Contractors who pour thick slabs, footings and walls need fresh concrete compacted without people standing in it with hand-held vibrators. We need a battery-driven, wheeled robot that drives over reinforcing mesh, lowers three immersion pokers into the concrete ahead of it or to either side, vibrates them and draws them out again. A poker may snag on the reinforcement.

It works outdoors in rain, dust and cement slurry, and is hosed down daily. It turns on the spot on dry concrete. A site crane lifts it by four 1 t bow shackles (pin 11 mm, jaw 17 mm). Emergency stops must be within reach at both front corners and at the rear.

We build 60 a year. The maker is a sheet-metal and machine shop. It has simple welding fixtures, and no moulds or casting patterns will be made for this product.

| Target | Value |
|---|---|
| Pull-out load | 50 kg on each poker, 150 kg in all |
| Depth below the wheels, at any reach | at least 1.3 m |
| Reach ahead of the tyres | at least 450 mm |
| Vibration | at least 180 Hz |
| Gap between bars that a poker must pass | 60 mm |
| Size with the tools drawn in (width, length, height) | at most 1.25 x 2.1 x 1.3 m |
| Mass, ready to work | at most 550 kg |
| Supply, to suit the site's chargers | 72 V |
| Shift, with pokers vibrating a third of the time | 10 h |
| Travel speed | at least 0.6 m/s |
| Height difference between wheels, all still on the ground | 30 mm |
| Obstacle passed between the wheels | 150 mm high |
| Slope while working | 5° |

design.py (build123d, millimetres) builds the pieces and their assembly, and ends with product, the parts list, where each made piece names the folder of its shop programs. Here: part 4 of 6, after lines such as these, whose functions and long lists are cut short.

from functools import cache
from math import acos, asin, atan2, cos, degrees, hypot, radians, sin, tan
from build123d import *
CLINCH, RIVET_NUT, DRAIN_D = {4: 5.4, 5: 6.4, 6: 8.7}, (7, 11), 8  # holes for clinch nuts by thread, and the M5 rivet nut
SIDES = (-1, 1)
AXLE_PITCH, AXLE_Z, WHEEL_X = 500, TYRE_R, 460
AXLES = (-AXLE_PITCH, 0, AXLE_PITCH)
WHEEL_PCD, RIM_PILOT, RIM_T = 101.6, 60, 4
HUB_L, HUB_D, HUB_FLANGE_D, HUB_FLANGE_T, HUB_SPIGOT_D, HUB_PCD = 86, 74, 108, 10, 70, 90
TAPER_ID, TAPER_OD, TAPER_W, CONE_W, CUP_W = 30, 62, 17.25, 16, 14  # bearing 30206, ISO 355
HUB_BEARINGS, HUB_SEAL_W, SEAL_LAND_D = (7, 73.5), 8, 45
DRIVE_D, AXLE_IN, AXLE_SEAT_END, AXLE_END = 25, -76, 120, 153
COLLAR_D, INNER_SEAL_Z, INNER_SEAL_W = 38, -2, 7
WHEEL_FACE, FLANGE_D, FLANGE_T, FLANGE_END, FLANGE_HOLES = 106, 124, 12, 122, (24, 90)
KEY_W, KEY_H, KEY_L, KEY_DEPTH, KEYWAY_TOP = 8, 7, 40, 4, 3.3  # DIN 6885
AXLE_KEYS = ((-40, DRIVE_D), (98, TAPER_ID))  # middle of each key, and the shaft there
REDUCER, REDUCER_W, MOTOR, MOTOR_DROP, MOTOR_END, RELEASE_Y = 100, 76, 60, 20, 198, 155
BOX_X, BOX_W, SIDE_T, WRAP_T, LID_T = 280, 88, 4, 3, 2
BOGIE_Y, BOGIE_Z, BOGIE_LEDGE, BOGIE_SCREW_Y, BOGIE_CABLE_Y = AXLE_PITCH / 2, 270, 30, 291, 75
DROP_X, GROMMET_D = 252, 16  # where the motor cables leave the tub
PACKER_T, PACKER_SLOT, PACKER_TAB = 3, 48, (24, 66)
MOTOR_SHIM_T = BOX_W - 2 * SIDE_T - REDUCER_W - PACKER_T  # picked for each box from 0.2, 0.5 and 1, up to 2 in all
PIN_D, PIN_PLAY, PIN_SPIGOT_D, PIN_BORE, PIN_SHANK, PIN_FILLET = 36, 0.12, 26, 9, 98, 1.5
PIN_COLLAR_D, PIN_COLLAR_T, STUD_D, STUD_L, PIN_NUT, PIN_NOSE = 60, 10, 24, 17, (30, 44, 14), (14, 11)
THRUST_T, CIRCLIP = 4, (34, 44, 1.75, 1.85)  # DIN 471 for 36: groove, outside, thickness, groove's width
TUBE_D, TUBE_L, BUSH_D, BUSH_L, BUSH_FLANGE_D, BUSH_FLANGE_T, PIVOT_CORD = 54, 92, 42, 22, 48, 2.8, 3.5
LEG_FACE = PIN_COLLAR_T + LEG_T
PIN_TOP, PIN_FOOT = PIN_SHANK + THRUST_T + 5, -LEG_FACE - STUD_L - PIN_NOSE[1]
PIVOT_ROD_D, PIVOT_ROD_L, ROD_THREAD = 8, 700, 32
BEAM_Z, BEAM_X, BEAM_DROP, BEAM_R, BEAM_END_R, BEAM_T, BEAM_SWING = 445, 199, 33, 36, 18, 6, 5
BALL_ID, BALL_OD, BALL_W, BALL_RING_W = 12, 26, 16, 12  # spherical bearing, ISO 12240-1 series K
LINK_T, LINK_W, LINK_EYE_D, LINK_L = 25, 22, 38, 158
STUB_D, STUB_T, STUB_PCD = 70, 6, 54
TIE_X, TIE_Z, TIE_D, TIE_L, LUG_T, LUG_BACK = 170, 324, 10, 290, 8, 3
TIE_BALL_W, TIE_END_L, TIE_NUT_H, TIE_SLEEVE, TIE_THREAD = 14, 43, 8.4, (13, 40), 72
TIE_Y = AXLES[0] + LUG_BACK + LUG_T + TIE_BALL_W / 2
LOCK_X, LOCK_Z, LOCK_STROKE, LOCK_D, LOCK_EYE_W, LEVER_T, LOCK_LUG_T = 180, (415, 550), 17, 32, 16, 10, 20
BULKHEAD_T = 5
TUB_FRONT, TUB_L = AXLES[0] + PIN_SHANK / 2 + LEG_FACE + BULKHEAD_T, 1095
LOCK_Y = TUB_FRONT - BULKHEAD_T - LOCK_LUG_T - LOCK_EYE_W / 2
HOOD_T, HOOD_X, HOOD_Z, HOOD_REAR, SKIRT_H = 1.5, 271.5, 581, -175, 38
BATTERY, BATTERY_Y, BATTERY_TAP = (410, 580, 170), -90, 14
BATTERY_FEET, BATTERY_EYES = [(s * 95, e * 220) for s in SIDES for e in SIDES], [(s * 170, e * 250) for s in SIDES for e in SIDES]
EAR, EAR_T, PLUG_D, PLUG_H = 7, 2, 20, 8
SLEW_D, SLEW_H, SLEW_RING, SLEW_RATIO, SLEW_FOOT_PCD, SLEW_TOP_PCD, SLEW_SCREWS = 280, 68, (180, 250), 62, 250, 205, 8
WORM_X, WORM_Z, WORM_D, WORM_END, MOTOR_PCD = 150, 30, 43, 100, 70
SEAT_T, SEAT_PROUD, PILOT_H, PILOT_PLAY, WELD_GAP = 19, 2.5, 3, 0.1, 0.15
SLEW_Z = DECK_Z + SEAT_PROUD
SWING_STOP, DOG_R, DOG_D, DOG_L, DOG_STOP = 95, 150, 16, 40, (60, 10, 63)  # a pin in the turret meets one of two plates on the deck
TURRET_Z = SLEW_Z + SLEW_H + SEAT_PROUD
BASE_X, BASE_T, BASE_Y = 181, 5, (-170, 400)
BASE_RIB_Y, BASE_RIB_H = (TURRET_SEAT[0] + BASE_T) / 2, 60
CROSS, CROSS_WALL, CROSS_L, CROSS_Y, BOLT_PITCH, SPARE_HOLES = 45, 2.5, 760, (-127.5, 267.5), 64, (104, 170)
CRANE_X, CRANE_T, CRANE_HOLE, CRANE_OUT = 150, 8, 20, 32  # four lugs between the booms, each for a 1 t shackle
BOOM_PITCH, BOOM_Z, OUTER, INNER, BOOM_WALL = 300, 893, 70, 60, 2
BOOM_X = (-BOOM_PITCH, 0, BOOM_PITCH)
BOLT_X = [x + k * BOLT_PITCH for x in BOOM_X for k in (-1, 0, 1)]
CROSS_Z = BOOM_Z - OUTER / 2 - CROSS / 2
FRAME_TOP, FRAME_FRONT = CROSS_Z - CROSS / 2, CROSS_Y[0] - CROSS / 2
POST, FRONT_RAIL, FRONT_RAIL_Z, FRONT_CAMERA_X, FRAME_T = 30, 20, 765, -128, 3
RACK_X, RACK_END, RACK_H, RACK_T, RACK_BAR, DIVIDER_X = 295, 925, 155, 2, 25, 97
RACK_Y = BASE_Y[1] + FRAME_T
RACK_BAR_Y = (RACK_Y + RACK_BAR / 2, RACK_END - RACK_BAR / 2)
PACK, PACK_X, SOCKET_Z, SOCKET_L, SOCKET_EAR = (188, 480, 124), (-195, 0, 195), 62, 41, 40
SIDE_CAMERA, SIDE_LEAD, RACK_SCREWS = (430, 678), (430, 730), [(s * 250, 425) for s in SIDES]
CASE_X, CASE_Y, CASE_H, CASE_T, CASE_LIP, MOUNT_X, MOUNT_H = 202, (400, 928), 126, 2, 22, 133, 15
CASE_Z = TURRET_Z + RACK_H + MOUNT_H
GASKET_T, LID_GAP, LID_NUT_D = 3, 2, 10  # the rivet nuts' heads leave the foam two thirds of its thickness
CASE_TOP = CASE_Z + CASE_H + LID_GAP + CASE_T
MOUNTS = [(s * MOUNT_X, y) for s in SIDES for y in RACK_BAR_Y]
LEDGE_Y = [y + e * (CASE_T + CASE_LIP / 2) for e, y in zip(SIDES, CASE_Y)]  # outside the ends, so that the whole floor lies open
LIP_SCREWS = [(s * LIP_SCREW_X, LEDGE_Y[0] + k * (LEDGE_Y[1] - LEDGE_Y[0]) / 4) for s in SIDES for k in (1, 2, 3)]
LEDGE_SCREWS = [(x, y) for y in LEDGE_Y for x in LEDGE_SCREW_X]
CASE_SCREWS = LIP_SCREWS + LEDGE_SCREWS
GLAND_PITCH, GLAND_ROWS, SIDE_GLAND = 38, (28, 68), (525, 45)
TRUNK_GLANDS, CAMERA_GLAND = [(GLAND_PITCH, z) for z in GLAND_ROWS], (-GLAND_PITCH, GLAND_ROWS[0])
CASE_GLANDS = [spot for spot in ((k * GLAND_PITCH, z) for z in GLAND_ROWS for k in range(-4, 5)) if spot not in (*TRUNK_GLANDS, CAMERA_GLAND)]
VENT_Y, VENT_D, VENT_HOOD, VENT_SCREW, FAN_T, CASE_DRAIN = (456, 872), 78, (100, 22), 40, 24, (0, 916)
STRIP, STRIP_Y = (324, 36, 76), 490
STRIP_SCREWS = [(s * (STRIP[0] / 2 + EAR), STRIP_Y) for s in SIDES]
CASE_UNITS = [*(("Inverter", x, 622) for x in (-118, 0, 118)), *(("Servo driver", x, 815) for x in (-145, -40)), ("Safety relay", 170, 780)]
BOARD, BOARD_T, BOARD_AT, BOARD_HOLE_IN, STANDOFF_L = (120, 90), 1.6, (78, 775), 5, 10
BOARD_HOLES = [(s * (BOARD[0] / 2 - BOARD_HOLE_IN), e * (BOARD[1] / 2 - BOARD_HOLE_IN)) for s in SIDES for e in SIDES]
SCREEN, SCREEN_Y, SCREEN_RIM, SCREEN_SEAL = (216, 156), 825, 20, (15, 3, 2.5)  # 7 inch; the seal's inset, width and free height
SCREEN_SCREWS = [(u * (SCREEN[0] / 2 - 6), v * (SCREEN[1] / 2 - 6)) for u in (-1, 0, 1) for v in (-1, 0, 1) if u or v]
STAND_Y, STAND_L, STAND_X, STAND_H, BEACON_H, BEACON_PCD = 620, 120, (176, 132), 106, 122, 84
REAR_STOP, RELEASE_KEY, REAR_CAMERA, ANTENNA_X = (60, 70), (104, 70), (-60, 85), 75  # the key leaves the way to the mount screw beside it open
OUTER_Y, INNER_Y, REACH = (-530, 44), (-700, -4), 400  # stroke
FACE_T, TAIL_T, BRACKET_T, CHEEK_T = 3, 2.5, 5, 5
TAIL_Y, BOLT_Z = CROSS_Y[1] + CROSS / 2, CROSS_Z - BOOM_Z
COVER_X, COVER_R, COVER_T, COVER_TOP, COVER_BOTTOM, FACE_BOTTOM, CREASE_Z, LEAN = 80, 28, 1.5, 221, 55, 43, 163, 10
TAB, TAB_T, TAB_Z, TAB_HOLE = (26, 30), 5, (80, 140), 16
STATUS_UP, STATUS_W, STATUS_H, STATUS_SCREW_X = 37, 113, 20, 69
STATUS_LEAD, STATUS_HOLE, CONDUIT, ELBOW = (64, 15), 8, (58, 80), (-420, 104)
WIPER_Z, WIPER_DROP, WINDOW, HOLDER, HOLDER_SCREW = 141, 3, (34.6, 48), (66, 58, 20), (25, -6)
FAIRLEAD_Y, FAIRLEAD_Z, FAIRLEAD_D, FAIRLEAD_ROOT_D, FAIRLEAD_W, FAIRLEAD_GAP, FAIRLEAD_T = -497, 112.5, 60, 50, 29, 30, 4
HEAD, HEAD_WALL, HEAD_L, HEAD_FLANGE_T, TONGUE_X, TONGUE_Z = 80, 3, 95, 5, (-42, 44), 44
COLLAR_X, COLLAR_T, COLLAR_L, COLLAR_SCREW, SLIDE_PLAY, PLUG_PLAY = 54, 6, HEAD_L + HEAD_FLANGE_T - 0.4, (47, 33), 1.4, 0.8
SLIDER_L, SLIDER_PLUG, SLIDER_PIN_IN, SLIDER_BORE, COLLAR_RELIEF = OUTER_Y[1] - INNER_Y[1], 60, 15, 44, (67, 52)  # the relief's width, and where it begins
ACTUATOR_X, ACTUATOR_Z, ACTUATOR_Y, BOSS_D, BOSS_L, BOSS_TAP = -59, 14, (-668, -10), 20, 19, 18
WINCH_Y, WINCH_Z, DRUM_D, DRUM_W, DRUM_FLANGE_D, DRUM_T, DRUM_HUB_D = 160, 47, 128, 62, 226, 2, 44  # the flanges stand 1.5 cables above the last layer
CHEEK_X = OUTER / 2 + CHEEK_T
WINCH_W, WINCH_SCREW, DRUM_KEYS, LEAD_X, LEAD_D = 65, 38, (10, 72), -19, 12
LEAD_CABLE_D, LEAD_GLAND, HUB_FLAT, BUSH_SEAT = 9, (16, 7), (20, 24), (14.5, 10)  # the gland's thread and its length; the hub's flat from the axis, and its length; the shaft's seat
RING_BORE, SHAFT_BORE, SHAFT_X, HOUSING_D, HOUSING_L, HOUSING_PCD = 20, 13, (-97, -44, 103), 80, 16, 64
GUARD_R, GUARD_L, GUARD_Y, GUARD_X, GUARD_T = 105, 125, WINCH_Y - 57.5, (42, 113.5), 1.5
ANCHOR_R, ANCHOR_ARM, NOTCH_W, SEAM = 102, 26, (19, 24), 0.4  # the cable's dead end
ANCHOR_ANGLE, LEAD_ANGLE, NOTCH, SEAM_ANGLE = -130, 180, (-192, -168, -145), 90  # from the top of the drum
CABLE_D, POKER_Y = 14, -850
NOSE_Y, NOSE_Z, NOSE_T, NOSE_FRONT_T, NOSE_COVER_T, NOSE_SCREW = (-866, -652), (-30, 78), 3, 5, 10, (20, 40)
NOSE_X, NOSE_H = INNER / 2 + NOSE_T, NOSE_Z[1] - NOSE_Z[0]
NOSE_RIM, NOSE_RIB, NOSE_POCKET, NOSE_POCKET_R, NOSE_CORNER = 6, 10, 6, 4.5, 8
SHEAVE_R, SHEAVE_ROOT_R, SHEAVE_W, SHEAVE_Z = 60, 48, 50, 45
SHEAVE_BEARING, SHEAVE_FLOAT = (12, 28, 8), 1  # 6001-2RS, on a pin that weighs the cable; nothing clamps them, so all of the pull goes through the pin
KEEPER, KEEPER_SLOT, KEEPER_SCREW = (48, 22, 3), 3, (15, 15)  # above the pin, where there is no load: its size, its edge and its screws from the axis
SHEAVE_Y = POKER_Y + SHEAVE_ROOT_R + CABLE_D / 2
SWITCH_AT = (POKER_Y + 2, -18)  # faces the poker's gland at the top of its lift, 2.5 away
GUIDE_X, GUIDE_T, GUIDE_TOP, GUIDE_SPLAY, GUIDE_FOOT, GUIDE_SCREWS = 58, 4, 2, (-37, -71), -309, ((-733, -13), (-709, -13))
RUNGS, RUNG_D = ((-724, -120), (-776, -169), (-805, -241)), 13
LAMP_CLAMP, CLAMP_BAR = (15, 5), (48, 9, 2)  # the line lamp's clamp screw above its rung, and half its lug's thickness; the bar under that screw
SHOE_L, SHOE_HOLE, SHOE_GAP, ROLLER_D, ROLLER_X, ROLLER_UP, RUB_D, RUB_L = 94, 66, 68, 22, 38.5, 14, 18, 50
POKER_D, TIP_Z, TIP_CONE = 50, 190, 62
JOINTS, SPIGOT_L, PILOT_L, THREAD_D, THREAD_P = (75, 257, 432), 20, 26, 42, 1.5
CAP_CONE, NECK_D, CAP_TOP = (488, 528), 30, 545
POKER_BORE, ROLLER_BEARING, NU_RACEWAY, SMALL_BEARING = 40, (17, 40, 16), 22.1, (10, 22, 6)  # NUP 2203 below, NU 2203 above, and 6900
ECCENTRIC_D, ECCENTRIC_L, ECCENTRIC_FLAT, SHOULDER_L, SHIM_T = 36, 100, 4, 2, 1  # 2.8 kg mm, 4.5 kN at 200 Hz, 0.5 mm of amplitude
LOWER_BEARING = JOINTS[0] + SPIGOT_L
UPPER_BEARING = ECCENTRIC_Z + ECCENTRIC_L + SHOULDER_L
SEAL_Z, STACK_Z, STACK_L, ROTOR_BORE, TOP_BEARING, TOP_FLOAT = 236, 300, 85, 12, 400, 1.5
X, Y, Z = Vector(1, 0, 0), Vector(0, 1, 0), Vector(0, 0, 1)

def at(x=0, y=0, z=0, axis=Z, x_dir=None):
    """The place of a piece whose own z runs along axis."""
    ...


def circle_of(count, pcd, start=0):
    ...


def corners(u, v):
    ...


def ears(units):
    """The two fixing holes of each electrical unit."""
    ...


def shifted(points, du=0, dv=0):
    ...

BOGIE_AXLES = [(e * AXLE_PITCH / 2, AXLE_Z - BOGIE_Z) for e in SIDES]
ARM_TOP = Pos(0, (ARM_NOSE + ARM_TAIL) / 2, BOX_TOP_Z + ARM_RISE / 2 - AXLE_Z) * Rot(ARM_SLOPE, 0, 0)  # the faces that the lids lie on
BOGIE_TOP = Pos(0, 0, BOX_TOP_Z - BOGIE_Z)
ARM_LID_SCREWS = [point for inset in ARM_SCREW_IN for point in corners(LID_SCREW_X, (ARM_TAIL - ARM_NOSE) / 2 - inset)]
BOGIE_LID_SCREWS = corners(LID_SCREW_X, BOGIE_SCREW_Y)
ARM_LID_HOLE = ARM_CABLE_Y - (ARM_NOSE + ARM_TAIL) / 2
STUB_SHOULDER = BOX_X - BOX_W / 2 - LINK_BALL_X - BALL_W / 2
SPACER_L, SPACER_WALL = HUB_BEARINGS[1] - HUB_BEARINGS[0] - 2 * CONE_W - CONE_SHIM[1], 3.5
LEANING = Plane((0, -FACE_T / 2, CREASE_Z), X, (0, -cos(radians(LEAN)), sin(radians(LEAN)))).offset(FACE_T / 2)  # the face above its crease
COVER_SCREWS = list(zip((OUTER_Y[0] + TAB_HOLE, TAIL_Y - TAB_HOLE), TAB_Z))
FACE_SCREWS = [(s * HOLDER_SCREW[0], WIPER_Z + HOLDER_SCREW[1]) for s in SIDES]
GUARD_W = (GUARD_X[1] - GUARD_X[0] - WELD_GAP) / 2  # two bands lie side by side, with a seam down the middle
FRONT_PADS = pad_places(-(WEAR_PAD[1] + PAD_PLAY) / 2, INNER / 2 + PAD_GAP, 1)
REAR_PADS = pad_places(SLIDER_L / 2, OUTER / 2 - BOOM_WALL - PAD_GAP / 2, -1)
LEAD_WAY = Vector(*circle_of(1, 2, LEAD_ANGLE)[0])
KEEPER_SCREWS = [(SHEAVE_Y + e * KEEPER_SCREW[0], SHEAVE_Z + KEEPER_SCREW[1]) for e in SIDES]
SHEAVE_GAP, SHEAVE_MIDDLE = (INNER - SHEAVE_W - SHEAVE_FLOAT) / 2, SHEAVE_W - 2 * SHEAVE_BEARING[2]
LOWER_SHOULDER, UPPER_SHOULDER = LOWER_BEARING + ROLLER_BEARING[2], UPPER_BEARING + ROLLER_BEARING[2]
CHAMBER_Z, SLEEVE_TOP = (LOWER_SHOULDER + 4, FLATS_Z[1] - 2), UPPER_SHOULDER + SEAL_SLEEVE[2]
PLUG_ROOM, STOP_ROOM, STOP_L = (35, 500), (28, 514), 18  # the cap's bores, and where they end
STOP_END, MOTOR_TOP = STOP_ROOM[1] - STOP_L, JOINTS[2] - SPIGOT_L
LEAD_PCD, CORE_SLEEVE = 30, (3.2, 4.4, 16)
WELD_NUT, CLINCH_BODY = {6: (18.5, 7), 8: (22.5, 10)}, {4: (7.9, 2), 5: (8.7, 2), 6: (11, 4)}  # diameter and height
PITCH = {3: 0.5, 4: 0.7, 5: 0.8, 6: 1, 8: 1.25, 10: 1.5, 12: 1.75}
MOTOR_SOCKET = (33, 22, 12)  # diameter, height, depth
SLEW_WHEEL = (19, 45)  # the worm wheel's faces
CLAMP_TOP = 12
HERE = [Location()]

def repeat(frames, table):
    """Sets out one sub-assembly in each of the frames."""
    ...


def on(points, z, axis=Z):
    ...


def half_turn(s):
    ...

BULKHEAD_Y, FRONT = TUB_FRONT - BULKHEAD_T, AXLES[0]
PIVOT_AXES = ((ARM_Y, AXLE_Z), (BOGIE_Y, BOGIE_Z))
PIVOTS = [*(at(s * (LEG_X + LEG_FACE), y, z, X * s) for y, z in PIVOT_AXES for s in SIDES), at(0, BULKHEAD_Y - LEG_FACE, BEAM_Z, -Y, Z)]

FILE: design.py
repeat(PIVOTS, {"Pivot pin": HERE, "Pin nut": [at(z=-LEG_FACE, axis=-Z)], "Thrust washer": [at(z=PIN_SHANK)], "Circlip": [at(z=PIN_SHANK + THRUST_T)],
                "Pivot tube": [at(z=PIN_SHANK / 2)], "Pivot bush": [at(0, 0, PIN_SHANK / 2 + e * TUBE_L / 2, Z * e) for e in SIDES],
                "Pivot seal": [at(z=PIN_SHANK / 2 + e * (PIN_SHANK + TUBE_L) / 4) for e in SIDES], "Grease nipple": [at(-TUBE_D / 2, 0, PIN_SHANK / 2, -X)]})
repeat(HERE, {
    "Pivot tie rod": [at(-PIVOT_ROD_L / 2, y, z, X) for y, z in PIVOT_AXES], "Pivot nut": [pivot * Pos(0, 0, PIN_TOP) for pivot in PIVOTS[:4]],
    "Lock lever": [at(0, LOCK_Y - (LOCK_EYE_W + LEVER_T) / 2, BEAM_Z)], "Lock lug": [at(LOCK_X, BULKHEAD_Y, LOCK_Z[1])],
    "Lock rod": [at(LOCK_X, LOCK_Y, LOCK_Z[0])], "Lock cylinder": [at(LOCK_X, LOCK_Y, LOCK_Z[1])],
    "Lock screw": [at(LOCK_X, LOCK_Y + e * LOCK_EYE_W / 2, z, Y * -e) for e, z in zip(SIDES, LOCK_Z)], "Access plug": [at(LOCK_X, TUB_FRONT - BULKHEAD_T / 2, LOCK_Z[0], Y)],
    "Beam plate": [at(0, FRONT + e * (BALL_W + BEAM_T) / 2, BEAM_Z) for e in SIDES],
    "Link tie rod": [at(-TIE_L / 2, TIE_Y, TIE_Z, X)],
})
for kind, (y, z), top, screws, cables in (("Arm", PIVOT_AXES[0], ARM_TOP, ARM_LID_SCREWS, [ARM_LID_HOLE]),
                                          ("Bogie", PIVOT_AXES[1], BOGIE_TOP, BOGIE_LID_SCREWS, [-BOGIE_CABLE_Y, BOGIE_CABLE_Y])):
    boxes = [Pos(s * BOX_X, y, z) for s in SIDES]
    lids = [box * top * Pos(0, 0, LID_T / 2) * Rot(0, 0 if s > 0 else 180, 0) for s, box in zip(SIDES, boxes)]
    repeat(boxes, {f"{kind} wrap": HERE, f"{kind} lid screw": [top * Pos(*point, LID_T) for point in screws],
                   f"{kind} clinch nut": [top * at(*point, -WRAP_T, -Z) for point in screws]})
    repeat(lids, {f"{kind} lid": HERE})
    repeat([box * top * Pos(s * (DROP_X - BOX_X), 0, LID_T / 2) for s, box in zip(SIDES, boxes)], {f"{kind} grommet": [Pos(0, v) for v in cables]})
    for side, way in (("outer", 1), ("inner", -1)):
        repeat([box * Pos(way * s * (BOX_W - SIDE_T) / 2) for s, box in zip(SIDES, boxes)], {f"{kind} {side} side": HERE})
repeat([at(s * (BOX_X - (BOX_W - SIDE_T) / 2), BOGIE_Y, AXLE_Z, X * -s, Y) for s in SIDES], {"Axle plug": [at(y) for y, z in BOGIE_AXLES]})

LINK_TOP_Z = BEAM_Z - BEAM_DROP
repeat([at(s * (BOX_X - BOX_W / 2), FRONT, AXLE_Z, X * -s) for s in SIDES], {
    "Link stub": HERE, "Stub screw": on(circle_of(4, STUB_PCD, 45), STUB_T), "Stub clinch nut": on(circle_of(4, STUB_PCD, 45), -SIDE_T, -Z),
    "Stub nut": [at(z=STUB_SHOULDER + BALL_W)],
    "Link ball": [at(z=STUB_SHOULDER + BALL_W / 2)], "Link ball ring": [at(z=STUB_SHOULDER + BALL_W / 2)]})
repeat([at(s * (BEAM_X - LINK_T / 2), FRONT, AXLE_Z, X * s) for s in SIDES], {"Drop link": HERE, "Rod end nut": [at(LINK_L, 0, LINK_T / 2, X)]})
repeat([at(s * BEAM_X, FRONT, LINK_TOP_Z, Y, -Z) for s in SIDES], {
    "Rod end": HERE, "Rod end ball": HERE, "Beam bolt": [at(z=-BALL_W / 2 - BEAM_T, axis=-Z)], "Beam nut": [at(z=BALL_W / 2 + BEAM_T)]})
repeat([Pos(s * TIE_X, FRONT + LUG_BACK + LUG_T / 2, TIE_Z) * half_turn(s) for s in SIDES], {"Link lug": HERE})
repeat([at(s * TIE_X, TIE_Y, TIE_Z, Y, X * -s) for s in SIDES], {
    "Tie end": HERE, "Tie end ball": HERE, "Tie lock nut": [at(TIE_END_L, 0, 0, X)], "Tie sleeve": [at(TIE_END_L + TIE_NUT_H, 0, 0, X)],
    "Tie bolt": [at(z=-TIE_BALL_W / 2 - LUG_T, axis=-Z)], "Tie nut": [at(z=TIE_BALL_W / 2)]})

# Wheels: left front, middle, rear, then the right ones
HUB_X = BOX_X + BOX_W / 2
WHEELS = [at(s * HUB_X, y, AXLE_Z, X * s) for s in SIDES for y in AXLES]
TAPERS = [at(z=HUB_BEARINGS[0]), at(z=HUB_BEARINGS[1], axis=-Z)]
repeat(WHEELS, {
    "Hub": HERE, "Hub screw": on(circle_of(4, HUB_PCD, 45), HUB_FLANGE_T), "Hub bearing cup": TAPERS, "Hub bearing cone": TAPERS, "Hub seal": [at(z=HUB_L - HUB_SEAL_W)],
    "Inner hub seal": [at(z=INNER_SEAL_Z)], "Cone spacer": [at(z=HUB_BEARINGS[0] + CONE_W)],
    "Cone shim": [at(z=HUB_BEARINGS[0] + CONE_W + SPACER_L)], "Reducer screw": on(circle_of(4, HUB_PCD, 45), -BOX_W, -Z),
    "Axle": HERE, "Axle key": [at(d / 2 - KEY_DEPTH, 0, z) for z, d in AXLE_KEYS], "Wheel flange": HERE, "Axle nut": [at(z=FLANGE_END)],
    "Wheel gearmotor output": [at(z=-SIDE_T - REDUCER_W / 2)], "Tyre": [at(z=WHEEL_X - HUB_X)], "Rim": [at(z=WHEEL_X - HUB_X)],
    "Wheel bolt": on(circle_of(4, WHEEL_PCD), WHEEL_FACE + RIM_T)})
WHEEL_MOTOR_X = HUB_X - SIDE_T - REDUCER_W / 2
for name, x in (("Wheel gearmotor", WHEEL_MOTOR_X), ("Motor shim", WHEEL_MOTOR_X - (REDUCER_W + MOTOR_SHIM_T) / 2), ("Motor packer", BOX_X - BOX_W / 2 + SIDE_T + PACKER_T / 2)):
    repeat([Pos(s * x, y, AXLE_Z) * half_turn(-1 if y > 0 else 1) for s in SIDES for y in AXLES], {name: HERE})

RACK_BAR_Z, CASE_FLOOR = TURRET_Z + RACK_H - RACK_BAR / 2, CASE_Z + CASE_T
SOCKETS = [at(x, RACK_Y, TURRET_Z + SOCKET_Z, Y) for x in PACK_X]
BOX_GLANDS, BIG_GLANDS, SMALL_GLANDS = ([at(x, CASE_Y[0] - CASE_T, CASE_Z + z, -Y) for x, z in spots] for spots in (CASE_GLANDS, TRUNK_GLANDS, [CAMERA_GLAND]))
SMALL_GLANDS += [at(s * CASE_X, SIDE_GLAND[0], CASE_Z + SIDE_GLAND[1], X * s) for s in SIDES]
FANS, OUTLETS = ([at(s * CASE_X, y, CASE_Z + CASE_H / 2, X * s) for s in SIDES] for y in VENT_Y)
ANTENNAS, SEAT_TOP = on([(s * ANTENNA_X, STAND_Y) for s in SIDES], CASE_TOP + STAND_H), SLEW_Z + SLEW_H + SEAT_T
CAMERAS = [(at(FRONT_CAMERA_X, FRAME_FRONT + (POST - FRONT_RAIL) / 2, FRONT_RAIL_Z, -Y), FRONT_RAIL), *((at(s * RACK_X, *SIDE_CAMERA, X * s), RACK_T) for s in SIDES),
           (at(REAR_CAMERA[0], CASE_Y[1] + CASE_T, CASE_Z + REAR_CAMERA[1], Y), CASE_T)]
repeat(HERE, {
    "Turret base": [at(z=TURRET_Z)], "Turret seat": [at(z=SEAT_TOP, axis=-Z)], "Slew top screw": on(circle_of(SLEW_SCREWS, SLEW_TOP_PCD, 22.5), SEAT_TOP),
    "Swing dog": [at(-DOG_R, 0, SEAT_TOP - DOG_L)], "Crane lug": [Pos(s * CRANE_X, y - e * CROSS / 2, CROSS_Z) * half_turn(-e) for e, y in zip(SIDES, CROSS_Y) for s in SIDES],
    "Base rib": [at(0, e * BASE_RIB_Y, TURRET_Z + BASE_T) for e in SIDES],
    "Turret side": [at(s * (BASE_X + FRAME_T / 2), 0, TURRET_Z) for s in SIDES], "Post": [at(s * (BASE_X - POST / 2), FRAME_FRONT + POST / 2, TURRET_Z + BASE_T) for s in SIDES],
    "Front rail": [at(POST - BASE_X, FRAME_FRONT + POST / 2, FRONT_RAIL_Z, X)], "Sill": [at(0, FRAME_FRONT, TURRET_Z + BASE_T)],
    "Brace": [Pos(s * (BASE_X + FRAME_T), CROSS_Y[0], FRAME_TOP) * half_turn(s) for s in SIDES], "Cross beam": [at(-CROSS_L / 2, y, CROSS_Z, X) for y in CROSS_Y],
    "Beam sleeve": [at(x, y - CROSS / 2, CROSS_Z, Y) for y in CROSS_Y for x in BOLT_X], "Trunk boot": [at(z=SEAT_TOP)],
    "Rack corner": [at(x, BASE_Y[1], TURRET_Z) for x, y in RACK_SCREWS], "Rack screw": on(RACK_SCREWS, TURRET_Z - RACK_T, -Z), "Rack nut": on(RACK_SCREWS, TURRET_Z + RACK_T),
    "Camera grommet": [at(s * (RACK_X - RACK_T / 2), *SIDE_LEAD, X * s) for s in SIDES],
    "Rack wall": [at(0, BASE_Y[1], TURRET_Z)], "Rack tray": [at(0, RACK_Y, TURRET_Z)], "Rack divider": [at(s * DIVIDER_X, RACK_Y, TURRET_Z + RACK_T) for s in SIDES],
    "Rack bar": [at(RACK_T - RACK_X, y, RACK_BAR_Z, X) for y in RACK_BAR_Y],
    "Rivet nut": [*on(MOUNTS, TURRET_Z + RACK_H), *(at(x, RACK_END, RACK_BAR_Z, Y) for x in PACK_X)],
    "Pack socket": SOCKETS, "Socket screw": [socket_ * Pos(s * SOCKET_EAR, 0, 4) for socket_ in SOCKETS for s in SIDES],
    "Wall clinch nut": [socket_ * at(s * SOCKET_EAR, 0, -FRAME_T, -Z) for socket_ in SOCKETS for s in SIDES],
    "Poker pack": [at(x, RACK_END, TURRET_Z + RACK_T) for x in PACK_X], "Pack screw": [at(x, RACK_END + 3, RACK_BAR_Z, Y) for x in PACK_X],
    "Camera": [place for place, wall in CAMERAS], "Camera nut": [place * at(z=-wall, axis=-Z) for place, wall in CAMERAS],
    "Box mount": on(MOUNTS, TURRET_Z + RACK_H), "Mount screw": on(MOUNTS, CASE_FLOOR),
    "Control box": [at(z=CASE_Z)], "Gland plate": [at(0, CASE_Y[0] - CASE_T / 2, CASE_Z)], "Stop plate": [at(0, CASE_Y[1] + CASE_T / 2, CASE_Z)],
    "Box clinch nut": on(ears(CASE_UNITS) + STRIP_SCREWS, CASE_Z, -Z), "Lid ledge": [at(0, y, CASE_Z + CASE_H) for y in LEDGE_Y],
    "Lip rivet nut": on(LIP_SCREWS, CASE_Z + CASE_H), "Ledge rivet nut": on(LEDGE_SCREWS, CASE_Z + CASE_H), "Lid gasket": [at(z=CASE_Z + CASE_H)],
    "Box gland": BOX_GLANDS, "Camera gland": SMALL_GLANDS, "Box gland nut": [place * at(z=-CASE_T, axis=-Z) for place in BOX_GLANDS + SMALL_GLANDS],
    "Trunk gland": BIG_GLANDS, "Trunk gland nut": [place * at(z=-CASE_T, axis=-Z) for place in BIG_GLANDS], "Terminal strip": [at(0, STRIP_Y, CASE_FLOOR)],
    "Filter fan": FANS, "Outlet filter": OUTLETS, "Vent screw": [place * at(*point, -CASE_T, -Z) for place in FANS + OUTLETS for point in corners(VENT_SCREW, VENT_SCREW)],
    "Box drain": on([CASE_DRAIN], CASE_Z), "Antenna": ANTENNAS, "Antenna nut": [place * at(z=-CASE_T, axis=-Z) for place in ANTENNAS],
    **{name: [at(x, y, CASE_FLOOR) for kind, x, y in CASE_UNITS if kind == name] for name in ("Inverter", "Safety relay")},
    "Unit screw": on(ears(CASE_UNITS) + STRIP_SCREWS, CASE_FLOOR + EAR_T),
    "IO board": [at(*BOARD_AT, CASE_Z + STANDOFF_L)], "Board standoff": on(shifted(BOARD_HOLES, *BOARD_AT), CASE_Z),
    "Board screw": on(shifted(BOARD_HOLES, *BOARD_AT), CASE_Z + STANDOFF_L + BOARD_T),
    "Control lid": [at(z=CASE_TOP - CASE_T)], "Control lid screw": on(CASE_SCREWS, CASE_TOP),
    "Screen nut": on(shifted(SCREEN_SCREWS, 0, SCREEN_Y), CASE_TOP - CASE_T, -Z), "Beacon nut": on(shifted(circle_of(2, BEACON_PCD), 0, STAND_Y), CASE_TOP + STAND_H - CASE_T, -Z),
    "Beacon stand": [at(0, STAND_Y, CASE_TOP)], "Stand end": [at(0, STAND_Y + e * (STAND_L + HOOD_T) / 2, CASE_TOP) for e in SIDES],
    "Beacon": [at(0, STAND_Y, CASE_TOP + STAND_H)], "Beacon dome": [at(0, STAND_Y, CASE_TOP + STAND_H)],
    "Beacon screw": on(shifted(circle_of(2, BEACON_PCD), 0, STAND_Y), CASE_TOP + STAND_H + 5),
    "Controller": [at(0, SCREEN_Y, CASE_TOP)], "Screen seal": [at(0, SCREEN_Y, CASE_TOP)], "Controller screw": on(shifted(SCREEN_SCREWS, 0, SCREEN_Y), CASE_TOP + 6),
})

# Booms, from left to right
BOOMS = [Pos(x, 0, BOOM_Z) for x in BOOM_X]
FACE_Y, NOSE_MID, TAB_X = OUTER_Y[0] - FACE_T, sum(NOSE_Z) / 2, COVER_X - COVER_T - TAB_T / 2
STATUS = Pos(0, OUTER_Y[0], 0) * Location(LEANING) * Pos(0, STATUS_UP)
WINCH, FAIRLEAD, SHEAVE = at(0, WINCH_Y, WINCH_Z, X), at(0, FAIRLEAD_Y, FAIRLEAD_Z, X), at(0, SHEAVE_Y, SHEAVE_Z, X)
HOUSING = WINCH * at(z=-CHEEK_X, axis=-Z)
CLAMP = WINCH * Rot(0, 0, ANCHOR_ANGLE - 90) * Pos(0, ANCHOR_R, -DRUM_W / 2)
COLLAR, SLIDER, COVERS = at(0, FACE_Y - HEAD_L - HEAD_FLANGE_T, 0, -Y), at(0, INNER_Y[1], 0, Y), ("Left boom cover", "Boom cover", "Right boom cover")
repeat(HERE, {name: [boom] for name, boom in zip(COVERS, BOOMS)})
SHEAVE_BEARINGS = [SHEAVE * at(z=e * (SHEAVE_W / 2 - SHEAVE_BEARING[2]), axis=Z * e) for e in SIDES]
SHOE_ENDS = [POKER_Y + e * (SHOE_GAP + GUIDE_T) / 2 for e in SIDES]
repeat(BOOMS, {
    "Outer tube": [at(0, OUTER_Y[0], 0, Y)], "Boom face": [at(y=OUTER_Y[0])], "Boom tail": [at(y=TAIL_Y)], "Boom bracket": [at(y=CROSS_Y[0] + CROSS / 2)],
    "Drive cheek": [at(CHEEK_X - CHEEK_T / 2, WINCH_Y, WINCH_Z)], "Bearing cheek": [at(CHEEK_T / 2 - CHEEK_X, WINCH_Y, WINCH_Z)],
    "Cover tab": [Pos(s * TAB_X, y, z) * half_turn(e) for e, y, z in zip((1, -1), (OUTER_Y[0], TAIL_Y), TAB_Z) for s in SIDES],
    "Actuator boss": [at(-OUTER / 2, ACTUATOR_Y[1], ACTUATOR_Z, -X)], "Rod boss": [at(NOSE_X, ACTUATOR_Y[0], ACTUATOR_Z, -X)],
    "Face clinch nut": [at(x, OUTER_Y[0], z, Y) for x, z in FACE_SCREWS], "Status clinch nut": [STATUS * at(s * STATUS_SCREW_X, 0, -FACE_T, -Z) for s in SIDES],
    "Bracket bolt": [at(k * BOLT_PITCH, FRAME_FRONT, BOLT_Z, -Y) for k in (-1, 0, 1)],
    "Bracket nut": [at(k * BOLT_PITCH, FRAME_FRONT + CROSS + BRACKET_T, BOLT_Z, Y) for k in (-1, 0, 1)],
    "Tail bolt": [at(s * BOLT_PITCH, TAIL_Y + TAIL_T, BOLT_Z, Y) for s in SIDES], "Tail nut": [at(s * BOLT_PITCH, TAIL_Y - CROSS, BOLT_Z, -Y) for s in SIDES],
    "Cover screw": [at(s * COVER_X, *point, X * s) for s in SIDES for point in COVER_SCREWS],
    "Cover elbow": [at(-COVER_X, *ELBOW, -X, -Z)], "Elbow nut": [at(COVER_T - COVER_X, *ELBOW, X)],
    "Conduit gland": [at(CONDUIT[0], FACE_Y, CONDUIT[1], -Y, Z)], "Conduit nut": [at(CONDUIT[0], OUTER_Y[0], CONDUIT[1], Y, Z)],
    "Status lamp": [STATUS], "Status lens": [STATUS * Pos(0, 0, 6)], "Status screw": [STATUS * Pos(s * STATUS_SCREW_X, 0, 3) for s in SIDES],
    "Status grommet": [STATUS * Pos(STATUS_LEAD[0], STATUS_LEAD[1] - STATUS_UP, -FACE_T / 2)],
    "Wiper holder": [at(0, FACE_Y, WIPER_Z, -Y)], "Wiper": [at(0, FACE_Y, WIPER_Z, -Y)],
    "Fairlead lug": [at(s * (FAIRLEAD_GAP + FAIRLEAD_T) / 2, FAIRLEAD_Y, FAIRLEAD_Z) for s in SIDES], "Fairlead roller": [FAIRLEAD], "Fairlead sleeve": [FAIRLEAD * Pos(0, 0, -FAIRLEAD_GAP / 2)],
    "Fairlead bolt": [FAIRLEAD * at(z=-FAIRLEAD_GAP / 2 - FAIRLEAD_T, axis=-Z)], "Fairlead nut": [FAIRLEAD * Pos(0, 0, FAIRLEAD_GAP / 2 + FAIRLEAD_T)],
    "Holder screw": [at(s * HOLDER_SCREW[0], FACE_Y - HOLDER[2], WIPER_Z + HOLDER_SCREW[1], -Y) for s in SIDES],
    **{name: [*(COLLAR * place for place in FRONT_PADS), *(SLIDER * place for place in REAR_PADS)] for name in ("Wear pad", "Pad shim")},
    "Slide head": [at(0, FACE_Y, 0, -Y)], "Head flange": [COLLAR * Pos(0, 0, -HEAD_FLANGE_T)], "Collar plate": [COLLAR],
    "Slide collar": [COLLAR], "Scraper": [COLLAR * Pos(0, 0, COLLAR_T)], "Collar screw": [COLLAR * Pos(*point, COLLAR_T) for point in corners(*COLLAR_SCREW)],
    "Inner tube": [at(0, INNER_Y[0], 0, Y)], "Slider": [SLIDER], "Slider pin": [at(-INNER / 2, INNER_Y[1] - SLIDER_PIN_IN, 0, X)],
    "Actuator": [at(ACTUATOR_X, ACTUATOR_Y[1], ACTUATOR_Z)], "Actuator rod": [at(ACTUATOR_X, ACTUATOR_Y[0], ACTUATOR_Z)],
    "Rod eye screw": [at(ACTUATOR_X - 10, ACTUATOR_Y[0], ACTUATOR_Z, -X)], "Rear eye screw": [at(ACTUATOR_X - 5, ACTUATOR_Y[1], ACTUATOR_Z, -X)],
    "Drum barrel": [WINCH], "Drum flange": [WINCH * Pos(0, 0, e * (DRUM_W + DRUM_T) / 2) * half_turn(-e) for e in SIDES], "Drum hub": [WINCH],
    "Drum shaft": [WINCH], "Drum key": [WINCH * Pos(DRIVE_D / 2 - KEY_DEPTH, 0, z) for z in DRUM_KEYS],
    "Drum set screw": [WINCH * at(DRIVE_D / 2 - KEY_DEPTH + KEY_H + 6, 0, DRUM_KEYS[0], X)],
    "Drum gland": [WINCH * at(*(LEAD_WAY * HUB_FLAT[0] + Z * LEAD_X), LEAD_WAY)], "Lead bush": [WINCH * at(*(LEAD_WAY * BUSH_SEAT[1] + Z * LEAD_X), LEAD_WAY)],
    "Anchor weld nut": [CLAMP], "Cable clamp": [CLAMP], "Clamp screw": [CLAMP * Pos(0, 0, CLAMP_TOP)],
    "Bearing housing": [HOUSING], "Drum bearing outer": [HOUSING * Pos(0, 0, 4)], "Drum bearing inner": [HOUSING * Pos(0, 0, 4)],
    "Slip ring": [HOUSING * Pos(0, 0, HOUSING_L)], "Slip ring rotor": [HOUSING * Pos(0, 0, HOUSING_L)],
    "Housing screw": [HOUSING * Pos(*point, HOUSING_L + 4) for point in circle_of(4, HOUSING_PCD, 45)],
    "Winch gearmotor": [at(CHEEK_X + WINCH_W / 2, WINCH_Y, WINCH_Z)], "Winch gearmotor output": [WINCH * Pos(0, 0, CHEEK_X + WINCH_W / 2)],
    "Winch screw": [WINCH * Pos(*point, CHEEK_X + WINCH_W) for point in corners(WINCH_SCREW, WINCH_SCREW)],
    "Guard band": [at(x, GUARD_Y, WINCH_Z) for x in (GUARD_X[0], GUARD_X[1] - GUARD_W)], "Guard plate": [at(GUARD_X[1], GUARD_Y, WINCH_Z)],
    "Guard screw": [WINCH * Pos(e * WINCH_SCREW, 0, GUARD_X[1] + GUARD_T) for e in SIDES],
    "Left nose cheek": [at(NOSE_T / 2 - NOSE_X, SHEAVE_Y, SHEAVE_Z)], "Right nose cheek": [at(NOSE_X - NOSE_T / 2, SHEAVE_Y, SHEAVE_Z)],
    "Nose front": [at(0, NOSE_Y[0], NOSE_MID, -Y)], "Nose cover": [at(0, NOSE_Y[0] - NOSE_FRONT_T, NOSE_MID, -Y)],
    "Nose screw": [at(u, NOSE_Y[0] - NOSE_FRONT_T - NOSE_COVER_T + NOSE_POCKET, NOSE_MID + v, -Y) for u, v in corners(*NOSE_SCREW)],
    "Sheave": [SHEAVE], "Sheave sleeve": [SHEAVE * Pos(0, 0, -SHEAVE_MIDDLE / 2)], "Sheave bearing outer": SHEAVE_BEARINGS, "Sheave bearing inner": SHEAVE_BEARINGS,
    "Pin keeper": [at(-NOSE_X, SHEAVE_Y, SHEAVE_Z)], "Keeper screw": [at(-NOSE_X - KEEPER[2], *point, -X) for point in KEEPER_SCREWS],
    "Keeper clinch nut": [at(-INNER / 2, *point, X) for point in KEEPER_SCREWS], "Load pin": [SHEAVE], "Sheave spacer": [SHEAVE * at(z=e * SHEAVE_W / 2, axis=Z * e) for e in SIDES],
    "Nose clinch nut": [at(s * INNER / 2, *point, X * -s) for s in SIDES for point in GUIDE_SCREWS],
    "Top switch": [at(NOSE_X, *SWITCH_AT, X)], "Switch nut": [at(NOSE_X, *SWITCH_AT, X), at(INNER / 2, *SWITCH_AT, -X)],

    "Left guide bar": [at(y=POKER_Y)], "Right guide bar": [at(y=POKER_Y)], "Guide screw": [at(s * (NOSE_X + GUIDE_T), *point, X * s) for s in SIDES for point in GUIDE_SCREWS],
    "Shoe": [at(0, POKER_Y, GUIDE_FOOT)], "Shoe bell": [at(0, POKER_Y, GUIDE_FOOT)],
    "Shoe lug": [at(0, y, GUIDE_FOOT) for y in SHOE_ENDS], "Rub bar": [at(-RUB_L / 2, y, GUIDE_FOOT + ROLLER_UP + 1, X) for y in SHOE_ENDS],
    "Shoe roller": [at(s * ROLLER_X, POKER_Y, GUIDE_FOOT + ROLLER_UP, Y) for s in SIDES],
    "Roller bolt": [at(s * ROLLER_X, SHOE_ENDS[0] - GUIDE_T / 2, GUIDE_FOOT + ROLLER_UP, -Y) for s in SIDES],
    "Roller nut": [at(s * ROLLER_X, SHOE_ENDS[1] + GUIDE_T / 2, GUIDE_FOOT + ROLLER_UP, Y) for s in SIDES],
    **{name: [at(0, *point, X)] for name, point in zip(("Lamp rung", "Middle rung", "Lower rung"), RUNGS)},
    "Rung screw": [at(s * GUIDE_X, *point, X * s) for s in SIDES for point in RUNGS],
    "Line lamp": [at(0, *RUNGS[0])], "Line lamp lens": [at(0, RUNGS[0][0], RUNGS[0][1] - 28, -Z)],
    **{name: [at(0, RUNGS[0][0] - LAMP_CLAMP[1] - t, RUNGS[0][1] + LAMP_CLAMP[0], -Y)] for name, t in (("Lamp clamp bar", 0), ("Lamp clamp screw", CLAMP_BAR[2]))},
})

repeat([Pos(x, POKER_Y, TIP_Z) for x in BOOM_X], {
    **{name: HERE for name in ("Poker tip", "Eccentric casing", "Motor casing", "Poker cap", "Bearing seat", "Rotor shaft")},
    "Poker O-ring": [at(z=z + way * 1.75) for z, way in zip(JOINTS, (1, -1, -1))], "Oil seal": [at(z=SEAL_Z)], "Poker gland": [at(z=CAP_TOP)],
    **{f"{use} bearing {part}": [at(z=z)] for use, z in (("Main", LOWER_BEARING), ("Upper", UPPER_BEARING), ("Top", TOP_BEARING)) for part in ("outer", "inner")},
    "Seal sleeve": [at(z=UPPER_SHOULDER)], "Snap ring": [at(z=SLEEVE_TOP)], "Top circlip": [at(z=TOP_BEARING + SMALL_BEARING[2])],
    "Shim": [at(z=LOWER_BEARING - SHIM_T)], "Rotor nut": [at(z=LOWER_BEARING - SHIM_T, axis=-Z)],
    "Poker stator": [at(z=STACK_Z)], "Poker rotor": [at(z=STACK_Z)], "Core sleeve": on(circle_of(4, LEAD_PCD), MOTOR_TOP - CORE_SLEEVE[2] - 0.5),
    "Motor socket": [at(z=MOTOR_TOP)], "Motor plug": [at(z=MOTOR_TOP + MOTOR_SOCKET[1])], "Cable stop": [at(z=STOP_ROOM[1], axis=-Z)],
})

FASTENERS = {
    "Battery screw": "ISO4017 M8x12", "Bay nut": "ISO10511 M5", "Wall screw": "ISO7380 M5x8", "Tray screw": "ISO7380 M6x10",
    "Headlamp screw": "ISO4762 M5x8", "Deck screw": "ISO4762 M8x16",
    "Rib screw": "ISO7380 M6x25", "Tub lid screw": "ISO7380 M5x8", "Hood screw": "ISO7380 M5x8", "Shroud screw": "ISO7380 M5x8", "Slew foot screw": "ISO4762 M10x35", "Swing motor screw": "ISO4762 M5x16",
    "Pivot nut": "ISO10511 M8", "Reducer screw": "ISO7380 M8x20", "Arm lid screw": "ISO4762 M6x10", "Bogie lid screw": "ISO7380 M6x10", "Stub screw": "ISO4762 M5x12",
    "Stub nut": "ISO10511 M12", "Rod end nut": "ISO4035 M12", "Beam bolt": "ISO4017 M12x45", "Beam nut": "ISO10511 M12", "Tie lock nut": "ISO4032 M10",
    "Tie bolt": "ISO4762 M10x35", "Tie nut": "ISO10511 M10", "Hub screw": "ISO4762 M8x25", "Axle nut": "ISO10511 M24x1.5", "Wheel bolt": "ISO4017 M12x16",
    "Slew top screw": "ISO4762 M10x40", "Socket screw": "ISO4762 M5x10", "Pack screw": "ISO4762 M5x12", "Camera nut": "ISO4032 M8", "Mount screw": "ISO4762 M5x8",
    "Unit screw": "ISO4762 M5x8", "Board screw": "ISO7380 M3x6", "Control lid screw": "ISO7380 M5x10", "Beacon screw": "ISO4762 M4x12", "Controller screw": "ISO7380 M4x12",
    "Bracket bolt": "ISO4762 M10x65", "Bracket nut": "ISO10511 M10", "Tail bolt": "ISO4762 M10x65", "Tail nut": "ISO10511 M10", "Cover screw": "ISO7380 M5x8", "Status screw": "ISO7380 M4x8",
    "Holder screw": "ISO7380 M5x25", "Collar screw": "ISO7380 M5x12", "Rod eye screw": "ISO4762 M10x35", "Rear eye screw": "ISO4762 M10x25", "Drum set screw": "ISO4026 M6x6",
    "Clamp screw": "ISO4762 M6x12", "Housing screw": "ISO4762 M5x25", "Winch screw": "ISO4762 M5x70", "Guard screw": "ISO7380 M5x10", "Nose screw": "ISO7380 M5x10",
    "Keeper screw": "ISO7380 M5x8", "Switch nut": "ISO4035 M12x1", "Guide screw": "ISO7380 M6x12", "Roller bolt": "ISO4762 M6x85", "Roller nut": "ISO10511 M6",
    "Rung screw": "ISO7380 M5x12", "Lamp clamp screw": "ISO4762 M4x16", "Rotor nut": "ISO10511 M16x1.5", "Hatch screw": "ISO7380 M5x8", "Rack screw": "ISO7380 M6x16",
    "Rack nut": "ISO10511 M6", "Fairlead bolt": "ISO4762 M8x50", "Fairlead nut": "ISO10511 M8", "Vent screw": "ISO7380 M4x10", "Antenna nut": "ISO4035 M12x1",
}
BLACK_SCREWS = ("Arm lid screw", "Collar screw", "Bracket bolt", "Beam bolt", "Tie bolt", "Headlamp screw")


# ---------------------------------------------------------------- what the pieces are

YELLOW, BLACK, GREY, ZINC = "#d9a40e paint", "#1d2122 paint", "#b5b5b3 paint", "zinc steel"
S235, S355, CRMO, FREE = "mild steel S235", "structural steel S355", "alloy steel 42CrMo4", "free-cutting steel 11SMnPb30"
ALU, SHEET_ALU = "aluminium 6061-T6", "aluminium 5052-H32"
MADE = [
    (S235, BLACK, "Tub, Middle bulkhead, Rear frame, Lamp plate, Lamp web, Rib pad, Link lug, Drum barrel, Drum flange, Drum hub"),
    (SHEET_ALU, "#4a4e55 paint", "Arm lid"), (S235, "#4a4e55 paint", "Bogie lid"),
    (S355, BLACK, "Front bulkhead, Bulkhead flange, Bulkhead rib, Rail, Cross member, Long leg, Short leg, Pivot tube, Beam plate, Lock lever, Lock lug, Drop link, "
                  "Deck, Deck rib, Deck seat, Swing stop, Arm outer side, Arm inner side, Bogie outer side, Bogie inner side, Arm wrap, Bogie wrap"),
    (SHEET_ALU, BLACK, "Front lid, Rear lid, Rear wall, Rear hatch, Hood crown, Hood skirt, Front shroud, Rear shroud, Shroud end, Collar plate"),
    (S235, YELLOW, "Turret base, Turret side, Post, Front rail, Sill, Brace, Beam sleeve, Rack wall, Rack tray, Rack corner, Rack divider, Rack bar, Boom face, Boom tail, Boom bracket, "
                   "Cover tab, Fairlead lug, Head flange, Actuator boss, Rod boss, Left nose cheek, Right nose cheek, Nose front, Shoe, Shoe lug, Lamp clamp bar"),
    (S355, YELLOW, "Turret seat, Base rib, Cross beam, Crane lug, Outer tube, Slide head, Inner tube, Drive cheek, Bearing cheek, Left guide bar, Right guide bar"),
    (SHEET_ALU, YELLOW, "Control box, Gland plate, Stop plate, Lid ledge, Control lid, Beacon stand, Stand end, Left boom cover, Boom cover, Right boom cover, Guard band, Guard plate"),
    ("foam", "black rubber", "Lid gasket"), ("rubber NBR", "black rubber", "Scraper"), ("acetal (POM)", "white plastic", "Wear pad"),
    ("stainless steel 304", "stainless steel", "Sheave spacer, Sheave sleeve, Pin keeper, Fairlead sleeve, Pad shim, Rub bar, Shoe bell, Thrust washer"),
    (ALU, YELLOW, "Wiper holder, Nose cover"), (ALU, BLACK, "Hub"), (ALU, "aluminium", "Bearing housing"), (SHEET_ALU, "aluminium", "Motor packer, Motor shim"),
    (CRMO, "blackened steel", "Pivot pin, Pivot tie rod, Axle, Drum shaft, Rotor shaft"), (CRMO, GREY, "Poker tip, Eccentric casing, Motor casing, Poker cap"),
    ("steel C45", ZINC, "Link stub, Wheel flange, Link tie rod"), ("steel C45", "blackened steel", "Cone spacer"),
    (FREE, ZINC, "Middle rung"), (FREE, "blackened steel", "Lamp rung, Bearing seat"), (FREE, "brass", "Lower rung"),
    ("phosphor bronze", "bronze", "Pivot bush"), ("PA6", "#b9bcc0 plastic", "Sheave, Fairlead roller, Shoe roller"), ("PA12", "black plastic", "Slide collar, Slider"), ("FR4", "green plastic", "IO board"),
]


def female(d, points, z0, z1, pitch=None):
    return [{"male": False, "d": d, "pitch": pitch or PITCH[d], "from": [*p, z0], "to": [*p, z1]} for p in points]


def male(d, z0, z1, pitch=None):
    return [{"male": True, "d": d, "pitch": pitch or PITCH[d], "from": [0, 0, z0], "to": [0, 0, z1]}]


def tapped(d, start, axis, depth, is_male=False):
    return {"male": is_male, "d": d, "pitch": PITCH[d], "from": list(start), "to": list(Vector(start) + axis * depth)}


WHEEL_UNIT = "wheel 205/50-10, tyre on a 10 x 6 steel rim"
WHEEL_DRIVE = "servo gearmotor 72 V 400 W with encoder and hand-release brake, hypoid reducer 100:1"
WINCH_DRIVE = "servo gearmotor 72 V 400 W with brake and multi-turn encoder, worm reducer 80:1 with slip clutch set to 60 N m"
SWING_DRIVE = "servo gearmotor 72 V 400 W with brake and multi-turn absolute encoder, planetary 25:1"
SLEW_UNIT = "sealed slew drive, 230 raceway, worm gearbox 62:1"
REACH_DRIVE = "linear actuator 24 V 100 W, 3000 N, 10 mm/s, stroke 400, 658 between the eyes, self-locking, with encoder and CAN driver"
POKER_MOTOR, POKER_PLUG = "frameless three-phase motor 48 V 200 Hz 750 W with a thermal switch in each phase", "locking plug and socket, 4 x 20 A and 2 signal poles"
BEAM_LOCK = "hydraulic lock cylinder 25 x 34, 7.5 kN, nitrided rod, with oil compensator and normally closed valve 24 V 12 W"
SCREEN_UNIT = "controller with 7 inch touch screen, CAN and radio, 24 V 15 W, IP65 front with its seal"
SLIP_RING, TAPER = "slip ring 4 x 20 A and 2 signal ways, bore 20, IP66, with flange gasket, cable gland and screw terminals under a sealed cap", "tapered roller bearing 30206"
GLAND = "cable gland M{} x 1.5 for cables of {} mm, IP68, with strain relief".format
STEEL, DARK = "steel", "black plastic"
BOUGHT = {  # name: what is ordered, material, finish, grams, threads
    "Tyre": (WHEEL_UNIT, "rubber NR", "#33322f rubber", 4400), "Rim": (WHEEL_UNIT, STEEL, GREY, 2400),
    "Wheel gearmotor": (WHEEL_DRIVE, "aluminium", BLACK, 3400, [tapped(8, (s * REDUCER_W / 2, *p), X * -s, 16) for p in circle_of(4, HUB_PCD, 45) for s in SIDES]),
    "Wheel gearmotor output": (WHEEL_DRIVE, STEEL, STEEL, 700),
    "Winch gearmotor": (WINCH_DRIVE, "aluminium", "aluminium", 3100, [tapped(5, (GUARD_X[1] - CHEEK_X - WINCH_W / 2, 0, e * WINCH_SCREW), -X, 12) for e in SIDES]),
    "Winch gearmotor output": (WINCH_DRIVE, STEEL, STEEL, 850),
    "Swing gearmotor": (SWING_DRIVE, "aluminium", BLACK, 2500), "Swing gearmotor shaft": (SWING_DRIVE, STEEL, STEEL, 280),
    "Slew housing": (SLEW_UNIT, "ductile iron", BLACK, 11000, female(10, circle_of(SLEW_SCREWS, SLEW_FOOT_PCD, 22.5), 0, SLEW_WHEEL[0] - 1)
                     + [tapped(5, (x, WORM_END, z), -Y, 12) for x, z in shifted(circle_of(4, MOTOR_PCD, 45), WORM_X, WORM_Z)]),
    "Slew ring": (SLEW_UNIT, STEEL, BLACK, 7600, female(10, circle_of(SLEW_SCREWS, SLEW_TOP_PCD, 22.5), SLEW_H, SLEW_H - 24)), "Slew worm": (SLEW_UNIT, STEEL, STEEL, 1400),
    "Actuator": (REACH_DRIVE, "aluminium", BLACK, 1500), "Actuator rod": (REACH_DRIVE, "stainless steel", "stainless steel", 430),
    "Poker stator": (POKER_MOTOR, STEEL, "copper", 620), "Poker rotor": (POKER_MOTOR, STEEL, STEEL, 160),
    "Slip ring": (SLIP_RING, "aluminium", "aluminium", 200), "Slip ring rotor": (SLIP_RING, "brass", "brass", 90),
    "Hub bearing cup": (TAPER, STEEL, STEEL, 90), "Hub bearing cone": (TAPER, STEEL, STEEL, 140),
    **{f"{use} bearing {part}": (kind, STEEL, STEEL, grams) for use, kind, masses in (
        ("Main", "cylindrical roller bearing NUP 2203 E, polyamide cage, C4", (62, 33)), ("Upper", "cylindrical roller bearing NU 2203 E, polyamide cage, C4", (62, 28)),
        ("Top", "sealed ball bearing 6900-2RS C3, high-temperature grease", (7, 3))) for part, grams in zip(("outer", "inner"), masses)},
    **{f"Sheave bearing {part}": ("BEARING 6001",) for part in ("outer", "inner")},  # they are 2RS
    "Lock cylinder": (BEAM_LOCK, STEEL, BLACK, 340), "Lock rod": (BEAM_LOCK, STEEL, "blackened steel", 120), "Lock screw": ("shoulder screw ISO 7379 12 x 16, M10", STEEL, "blackened steel", 40, male(10, 0, -16)),
    "Pin nut": ("flanged hub nut M24 x 1.5, class 10", STEEL, "blackened steel", 80, female(STUD_D, [(0, 0)], 0, PIN_NUT[2], 1.5)), "Pivot seal": ("ORING 48x3.5",),
    "Circlip": ("circlip DIN 471 36 x 1.75", "spring steel", "blackened steel", 5), "Grease nipple": ("grease nipple DIN 71412 A M6 x 1", STEEL, ZINC, 3, male(6, 0, -5)),
    "Load pin": ("two-channel load pin 12 mm with keeper slot, 2 kN, IP67, with two amplifiers 24 V, each with a switched output that opens over 600 N", "stainless steel", "stainless steel", 80),
    "Motor socket": (POKER_PLUG, "PBT-GF30", DARK, 22), "Motor plug": (POKER_PLUG, "PBT-GF30", DARK, 24), "Swing dog": (f"ISO2338 {DOG_D}x{DOG_L}",),
    "Drum bearing outer": ("sealed ball bearing 6004-2RS", STEEL, STEEL, 52), "Drum bearing inner": ("sealed ball bearing 6004-2RS", STEEL, STEEL, 18),
    "Link ball ring": ("spherical plain bearing 12 x 26 x 16, series K", STEEL, STEEL, 17), "Link ball": ("spherical plain bearing 12 x 26 x 16, series K", STEEL, STEEL, 20),
    "Rod end": ("rod end M12, male", STEEL, "blackened steel", 70, [tapped(12, (20, 0, 0), X, 34, True)]), "Rod end ball": ("rod end M12, male", STEEL, STEEL, 20),
    "Tie end": ("rod end M10, female", STEEL, ZINC, 62, [tapped(10, (TIE_END_L, 0, 0), -X, 20)]), "Tie end ball": ("rod end M10, female", STEEL, STEEL, 14),
    "Tie sleeve": ("round coupling nut M10 x 40", STEEL, ZINC, 21, [tapped(TIE_D, (0, 0, 0), Z, TIE_SLEEVE[1])]),
    "Hub seal": ("shaft seal 45 x 62 x 8", "rubber NBR", "black rubber", 20), "Inner hub seal": ("shaft seal 38 x 62 x 7", "rubber NBR", "black rubber", 22),
    "Oil seal": ("shaft seal 22 x 35 x 7 with PTFE lip", "rubber FKM", "black rubber", 7), "Seal sleeve": ("hardened inner ring IR 17 x 22 x 16, plunge ground", STEEL, STEEL, 19),
    "Poker O-ring": ("ORING 39x2",), "Slider pin": ("ISO2338 6x60",), "Board standoff": ("STANDOFF M3x10",), "Bay stud": ("STUD M5x12",),
    **{f"{use} clinch nut": (f"CLINCH M{d}",) for d, uses in ((4, "Status"), (5, "Tub Frame Hatch Box Stub Wall Face Keeper"), (6, "Tray Arm Bogie Nose")) for use in uses.split()},
    **{f"{use} nut": ("blind clinch nut M4", STEEL, ZINC, 1.5, female(4, [(0, 0)], -0.9, 7.5)) for use in ("Screen", "Beacon")},
    **{f"{use} rivet nut": ("closed rivet nut M5, head 10 x 2", STEEL, ZINC, 3, female(5, [(0, 0)], LID_GAP, -RIVET_NUT[1])) for use in ("Lip", "Ledge")},
    "Cable stop": ("swaged stop sleeve 26 x 18 for the cable's aramid braid, 3 kN", "aluminium", "aluminium", 18), "Core sleeve": ("insulating sleeve 3 x 14", "silicone", "white rubber", 0.2),
    "Rivet nut": ("blind rivet nut M5, flush head", STEEL, ZINC, 2, female(5, [(0, 0)], 0, -RIVET_NUT[1])),
    "Status grommet": ("grommet 8 x 4", "rubber EPDM", "black rubber", 0.5), "Trunk boot": ("gaiter 186 with two necks", "rubber EPDM", "black rubber", 90),
    "Camera grommet": ("grommet 10 x 6", "rubber EPDM", "black rubber", 0.6), "Access plug": ("blind grommet 20", "rubber EPDM", "black rubber", 4),
    "Axle plug": ("blind grommet 30", "rubber EPDM", "black rubber", 8),
    **{name: ("duckbill drain valve 8", "rubber EPDM", "black rubber", 2) for name in ("Tub drain", "Box drain")},
    **{name: ("key DIN 6885 A 8 x 7 x 40", STEEL, STEEL, 17) for name in ("Axle key", "Drum key")},
    "Shim": ("shim ring DIN 988 17 x 24 x 1", STEEL, STEEL, 2), "Cone shim": ("shim rings DIN 988 30 x 42, set of 0.1 to 0.5", STEEL, STEEL, 3),
    "Snap ring": ("snap ring WR 17", "spring steel", "blackened steel", 1), "Top circlip": ("circlip DIN 472 22 x 1", "spring steel", "blackened steel", 1),
    **{f"{use} weld nut": (f"flanged weld nut DIN 977 M{d}", S235, BLACK, grams, female(d, [(0, 0)], 0, WELD_NUT[d][1])) for use, d, grams in (("Lip", 8, 11), ("Anchor", 6, 5))},
    "Lifting eye": ("eye bolt like DIN 580 M8, shank 20", STEEL, BLACK, 58, male(8, 0, -20)), "Rail plug": ("tube plug 80 x 60", "HDPE", DARK, 25),
    "Box mount": ("anti-vibration mount 20 x 15, M5", "rubber NR", "black rubber", 14, male(5, 0, -8) + female(5, [(0, 0)], MOUNT_H, MOUNT_H - 8)),
    **{name: ("grommet 16 x 11", "rubber EPDM", "black rubber", 1) for name in ("Floor grommet", "Arm grommet", "Bogie grommet")},
    "Wiper": ("flanged split cable wiper 34 x 42, polyurethane", "TPU", "black rubber", 30), "Cable clamp": ("cable clamp for 14 mm", "aluminium", "aluminium", 14),
    **{name: (GLAND(20, span), "PA6", DARK, 12, male(20, 0, -10, 1.5)) for span, names in (("9 to 14", "Box Conduit"), ("5 to 9", "Tub Camera")) for name in (f"{use} gland" for use in names.split())},
    "Trunk gland": (GLAND(25, "13 to 18"), "PA6", DARK, 18, male(25, 0, -10, 1.5)), "Trunk gland nut": ("gland nut M25 x 1.5", "PA6", DARK, 3, female(25, [(0, 0)], 0, 5, 1.5)),
    "Drum gland": (GLAND(16, "5 to 10"), "brass", "nickel", 20, male(LEAD_GLAND[0], 0, -LEAD_GLAND[1], 1.5)), "Lead bush": ("flanged rubber bush 12 x 9.5", "rubber EPDM", "black rubber", 1),
    "Poker gland": ("cable gland M20 x 1.5 with smooth cone, for 14 mm, IP68, stainless", "stainless steel", GREY, 90, male(20, 0, -10, 1.5)),
    "Cover elbow": ("angled bulkhead connector M20, 19 poles", "PA6", DARK, 25, male(20, 0, -10, 1.5)),
    **{name: ("gland nut M20 x 1.5", "PA6", DARK, 2, female(20, [(0, 0)], 0, 5, 1.5)) for name in ("Box gland nut", "Tub gland nut", "Elbow nut", "Conduit nut")},
    "Panel nut": ("panel nut M22 x 1.5", "PA6", DARK, 2, female(22, [(0, 0)], 0, 5, 1.5)),
    "Battery": ("cased lithium battery 72 V 113 Ah, IP67, with BMS, thermistors, fused charge port, two handles and four M8 lifting points", "aluminium", "#2b4a7a paint", 55000,
                female(8, BATTERY_FEET, 0, BATTERY_TAP) + female(8, BATTERY_EYES, BATTERY[2], BATTERY[2] - BATTERY_TAP)),
    "Poker pack": ("swappable lithium pack 72 V 3.5 kWh with BMS, thermistors, fuse, precharge and contactor with coil 24 V", "aluminium", YELLOW, 18000),
    "Pack socket": ("floating blind-mate battery socket 100 V 60 A with two pilot contacts", "PA6", DARK, 70),
    # The tub is drained, not sealed, so every unit in it has its own sealed case and plugs
    "Servo driver": ("two-axis servo driver 72 V 2 x 25 A, IP65, CAN, with brake outputs and safe torque off", "aluminium", "aluminium", 650),
    "Inverter": ("poker inverter 72 V to 48 V three-phase, 100 to 200 Hz, 20 A, with safe torque off and thermal switch input", "aluminium", "aluminium", 900),
    "Converter": ("potted DC converter 72 V to 24 V 600 W with input fuse", "aluminium", "aluminium", 800), "Contactor": ("sealed two-pole DC contactor 100 V 200 A with mirror contact, coil 24 V", "PA6", DARK, 480),
    "Precharge unit": ("potted precharge unit 100 V, two-pole relay and 47 ohm 50 W, control 24 V", "aluminium", "aluminium", 110),
    "Tilt sensor": ("two-axis tilt sensor 24 V, CAN, IP67", "aluminium", DARK, 70), "Antenna": ("stud antenna M12 with lead", "PC", DARK, 45, male(12, 0, -12, 1)),
    **{name: (kind, "ABS", YELLOW, grams, female(4, corners(VENT_SCREW, VENT_SCREW), 0, 10)) for name, kind, grams in (
        ("Filter fan", "filter fan 24 V 3 W, 45 m3/h, IP55 with rain hood and gasket", 190), ("Outlet filter", "outlet filter, IP55 with rain hood and gasket", 110))},
    "Junction box": ("fused junction box, IP65: 63 A at 100 V; 25 A, 5 A and 2 x 3 A at 24 V; signal terminals", "PA6", DARK, 380),
    "Fuse holder": ("sealed fuse holder with 125 A fuse, 100 V", "PA6", DARK, 110), "Safety relay": ("two-channel safety relay 24 V with a second circuit for the winches, radio stop receiver and antenna socket", "PA6", "yellow plastic", 280),
    "Terminal strip": ("two-tier terminal strip 100 V 76 A, finger-safe, with twelve fuse terminals of 1 to 6 A for 24 V", "PA6", "grey plastic", 600),
    "Controller": (SCREEN_UNIT, "aluminium", DARK, 900), "Screen seal": (SCREEN_UNIT, "rubber EPDM", "black rubber", 5),
    "Stop button": ("emergency stop button 22 mm, two break contacts", "PA6", "#c0281e plastic", 55, male(22, 0, -15, 1.5)),
    "Release key": ("spring-return key switch 22 mm, two make contacts", "PA6", DARK, 60, male(22, 0, -15, 1.5)),
    "Main switch": ("battery isolator switch 96 V 150 A", "PA6", "#c0281e plastic", 160, male(22, 0, -15, 1.5)),
    "Charge socket": ("charging socket 100 V 30 A with cap", "PA6", "#e06a14 plastic", 70, male(22, 0, -15, 1.5)),
    "Headlamp": ("LED headlamp 24 V 18 W", "aluminium", BLACK, 230), "Headlamp lens": ("LED headlamp 24 V 18 W", "PC", "white plastic", 30),
    "Status lamp": ("green LED status lamp 24 V 2 W", "PC", "#c8c8c8 plastic", 30), "Status lens": ("green LED status lamp 24 V 2 W", "PC", "#10f090 plastic", 12),
    "Line lamp": ("LED line lamp 24 V 8 W", "aluminium", BLACK, 150, [tapped(4, (0, 0.75, LAMP_CLAMP[0]), Y, 9.25)]), "Line lamp lens": ("LED line lamp 24 V 8 W", "PC", "white plastic", 6),
    "Beacon": ("LED beacon with sounder 24 V 6 W", "ABS", DARK, 180), "Beacon dome": ("LED beacon with sounder 24 V 6 W", "PC", "#f08c10 plastic", 70),
    "Camera": ("wide-angle camera 24 V 2 W, IP67", "aluminium", DARK, 60, male(8, 0, -32)),
    "Top switch": ("inductive proximity switch M12, 24 V, range 8 mm on all metals", "brass", "nickel", 20, male(12, 16, -16, 1)),
}
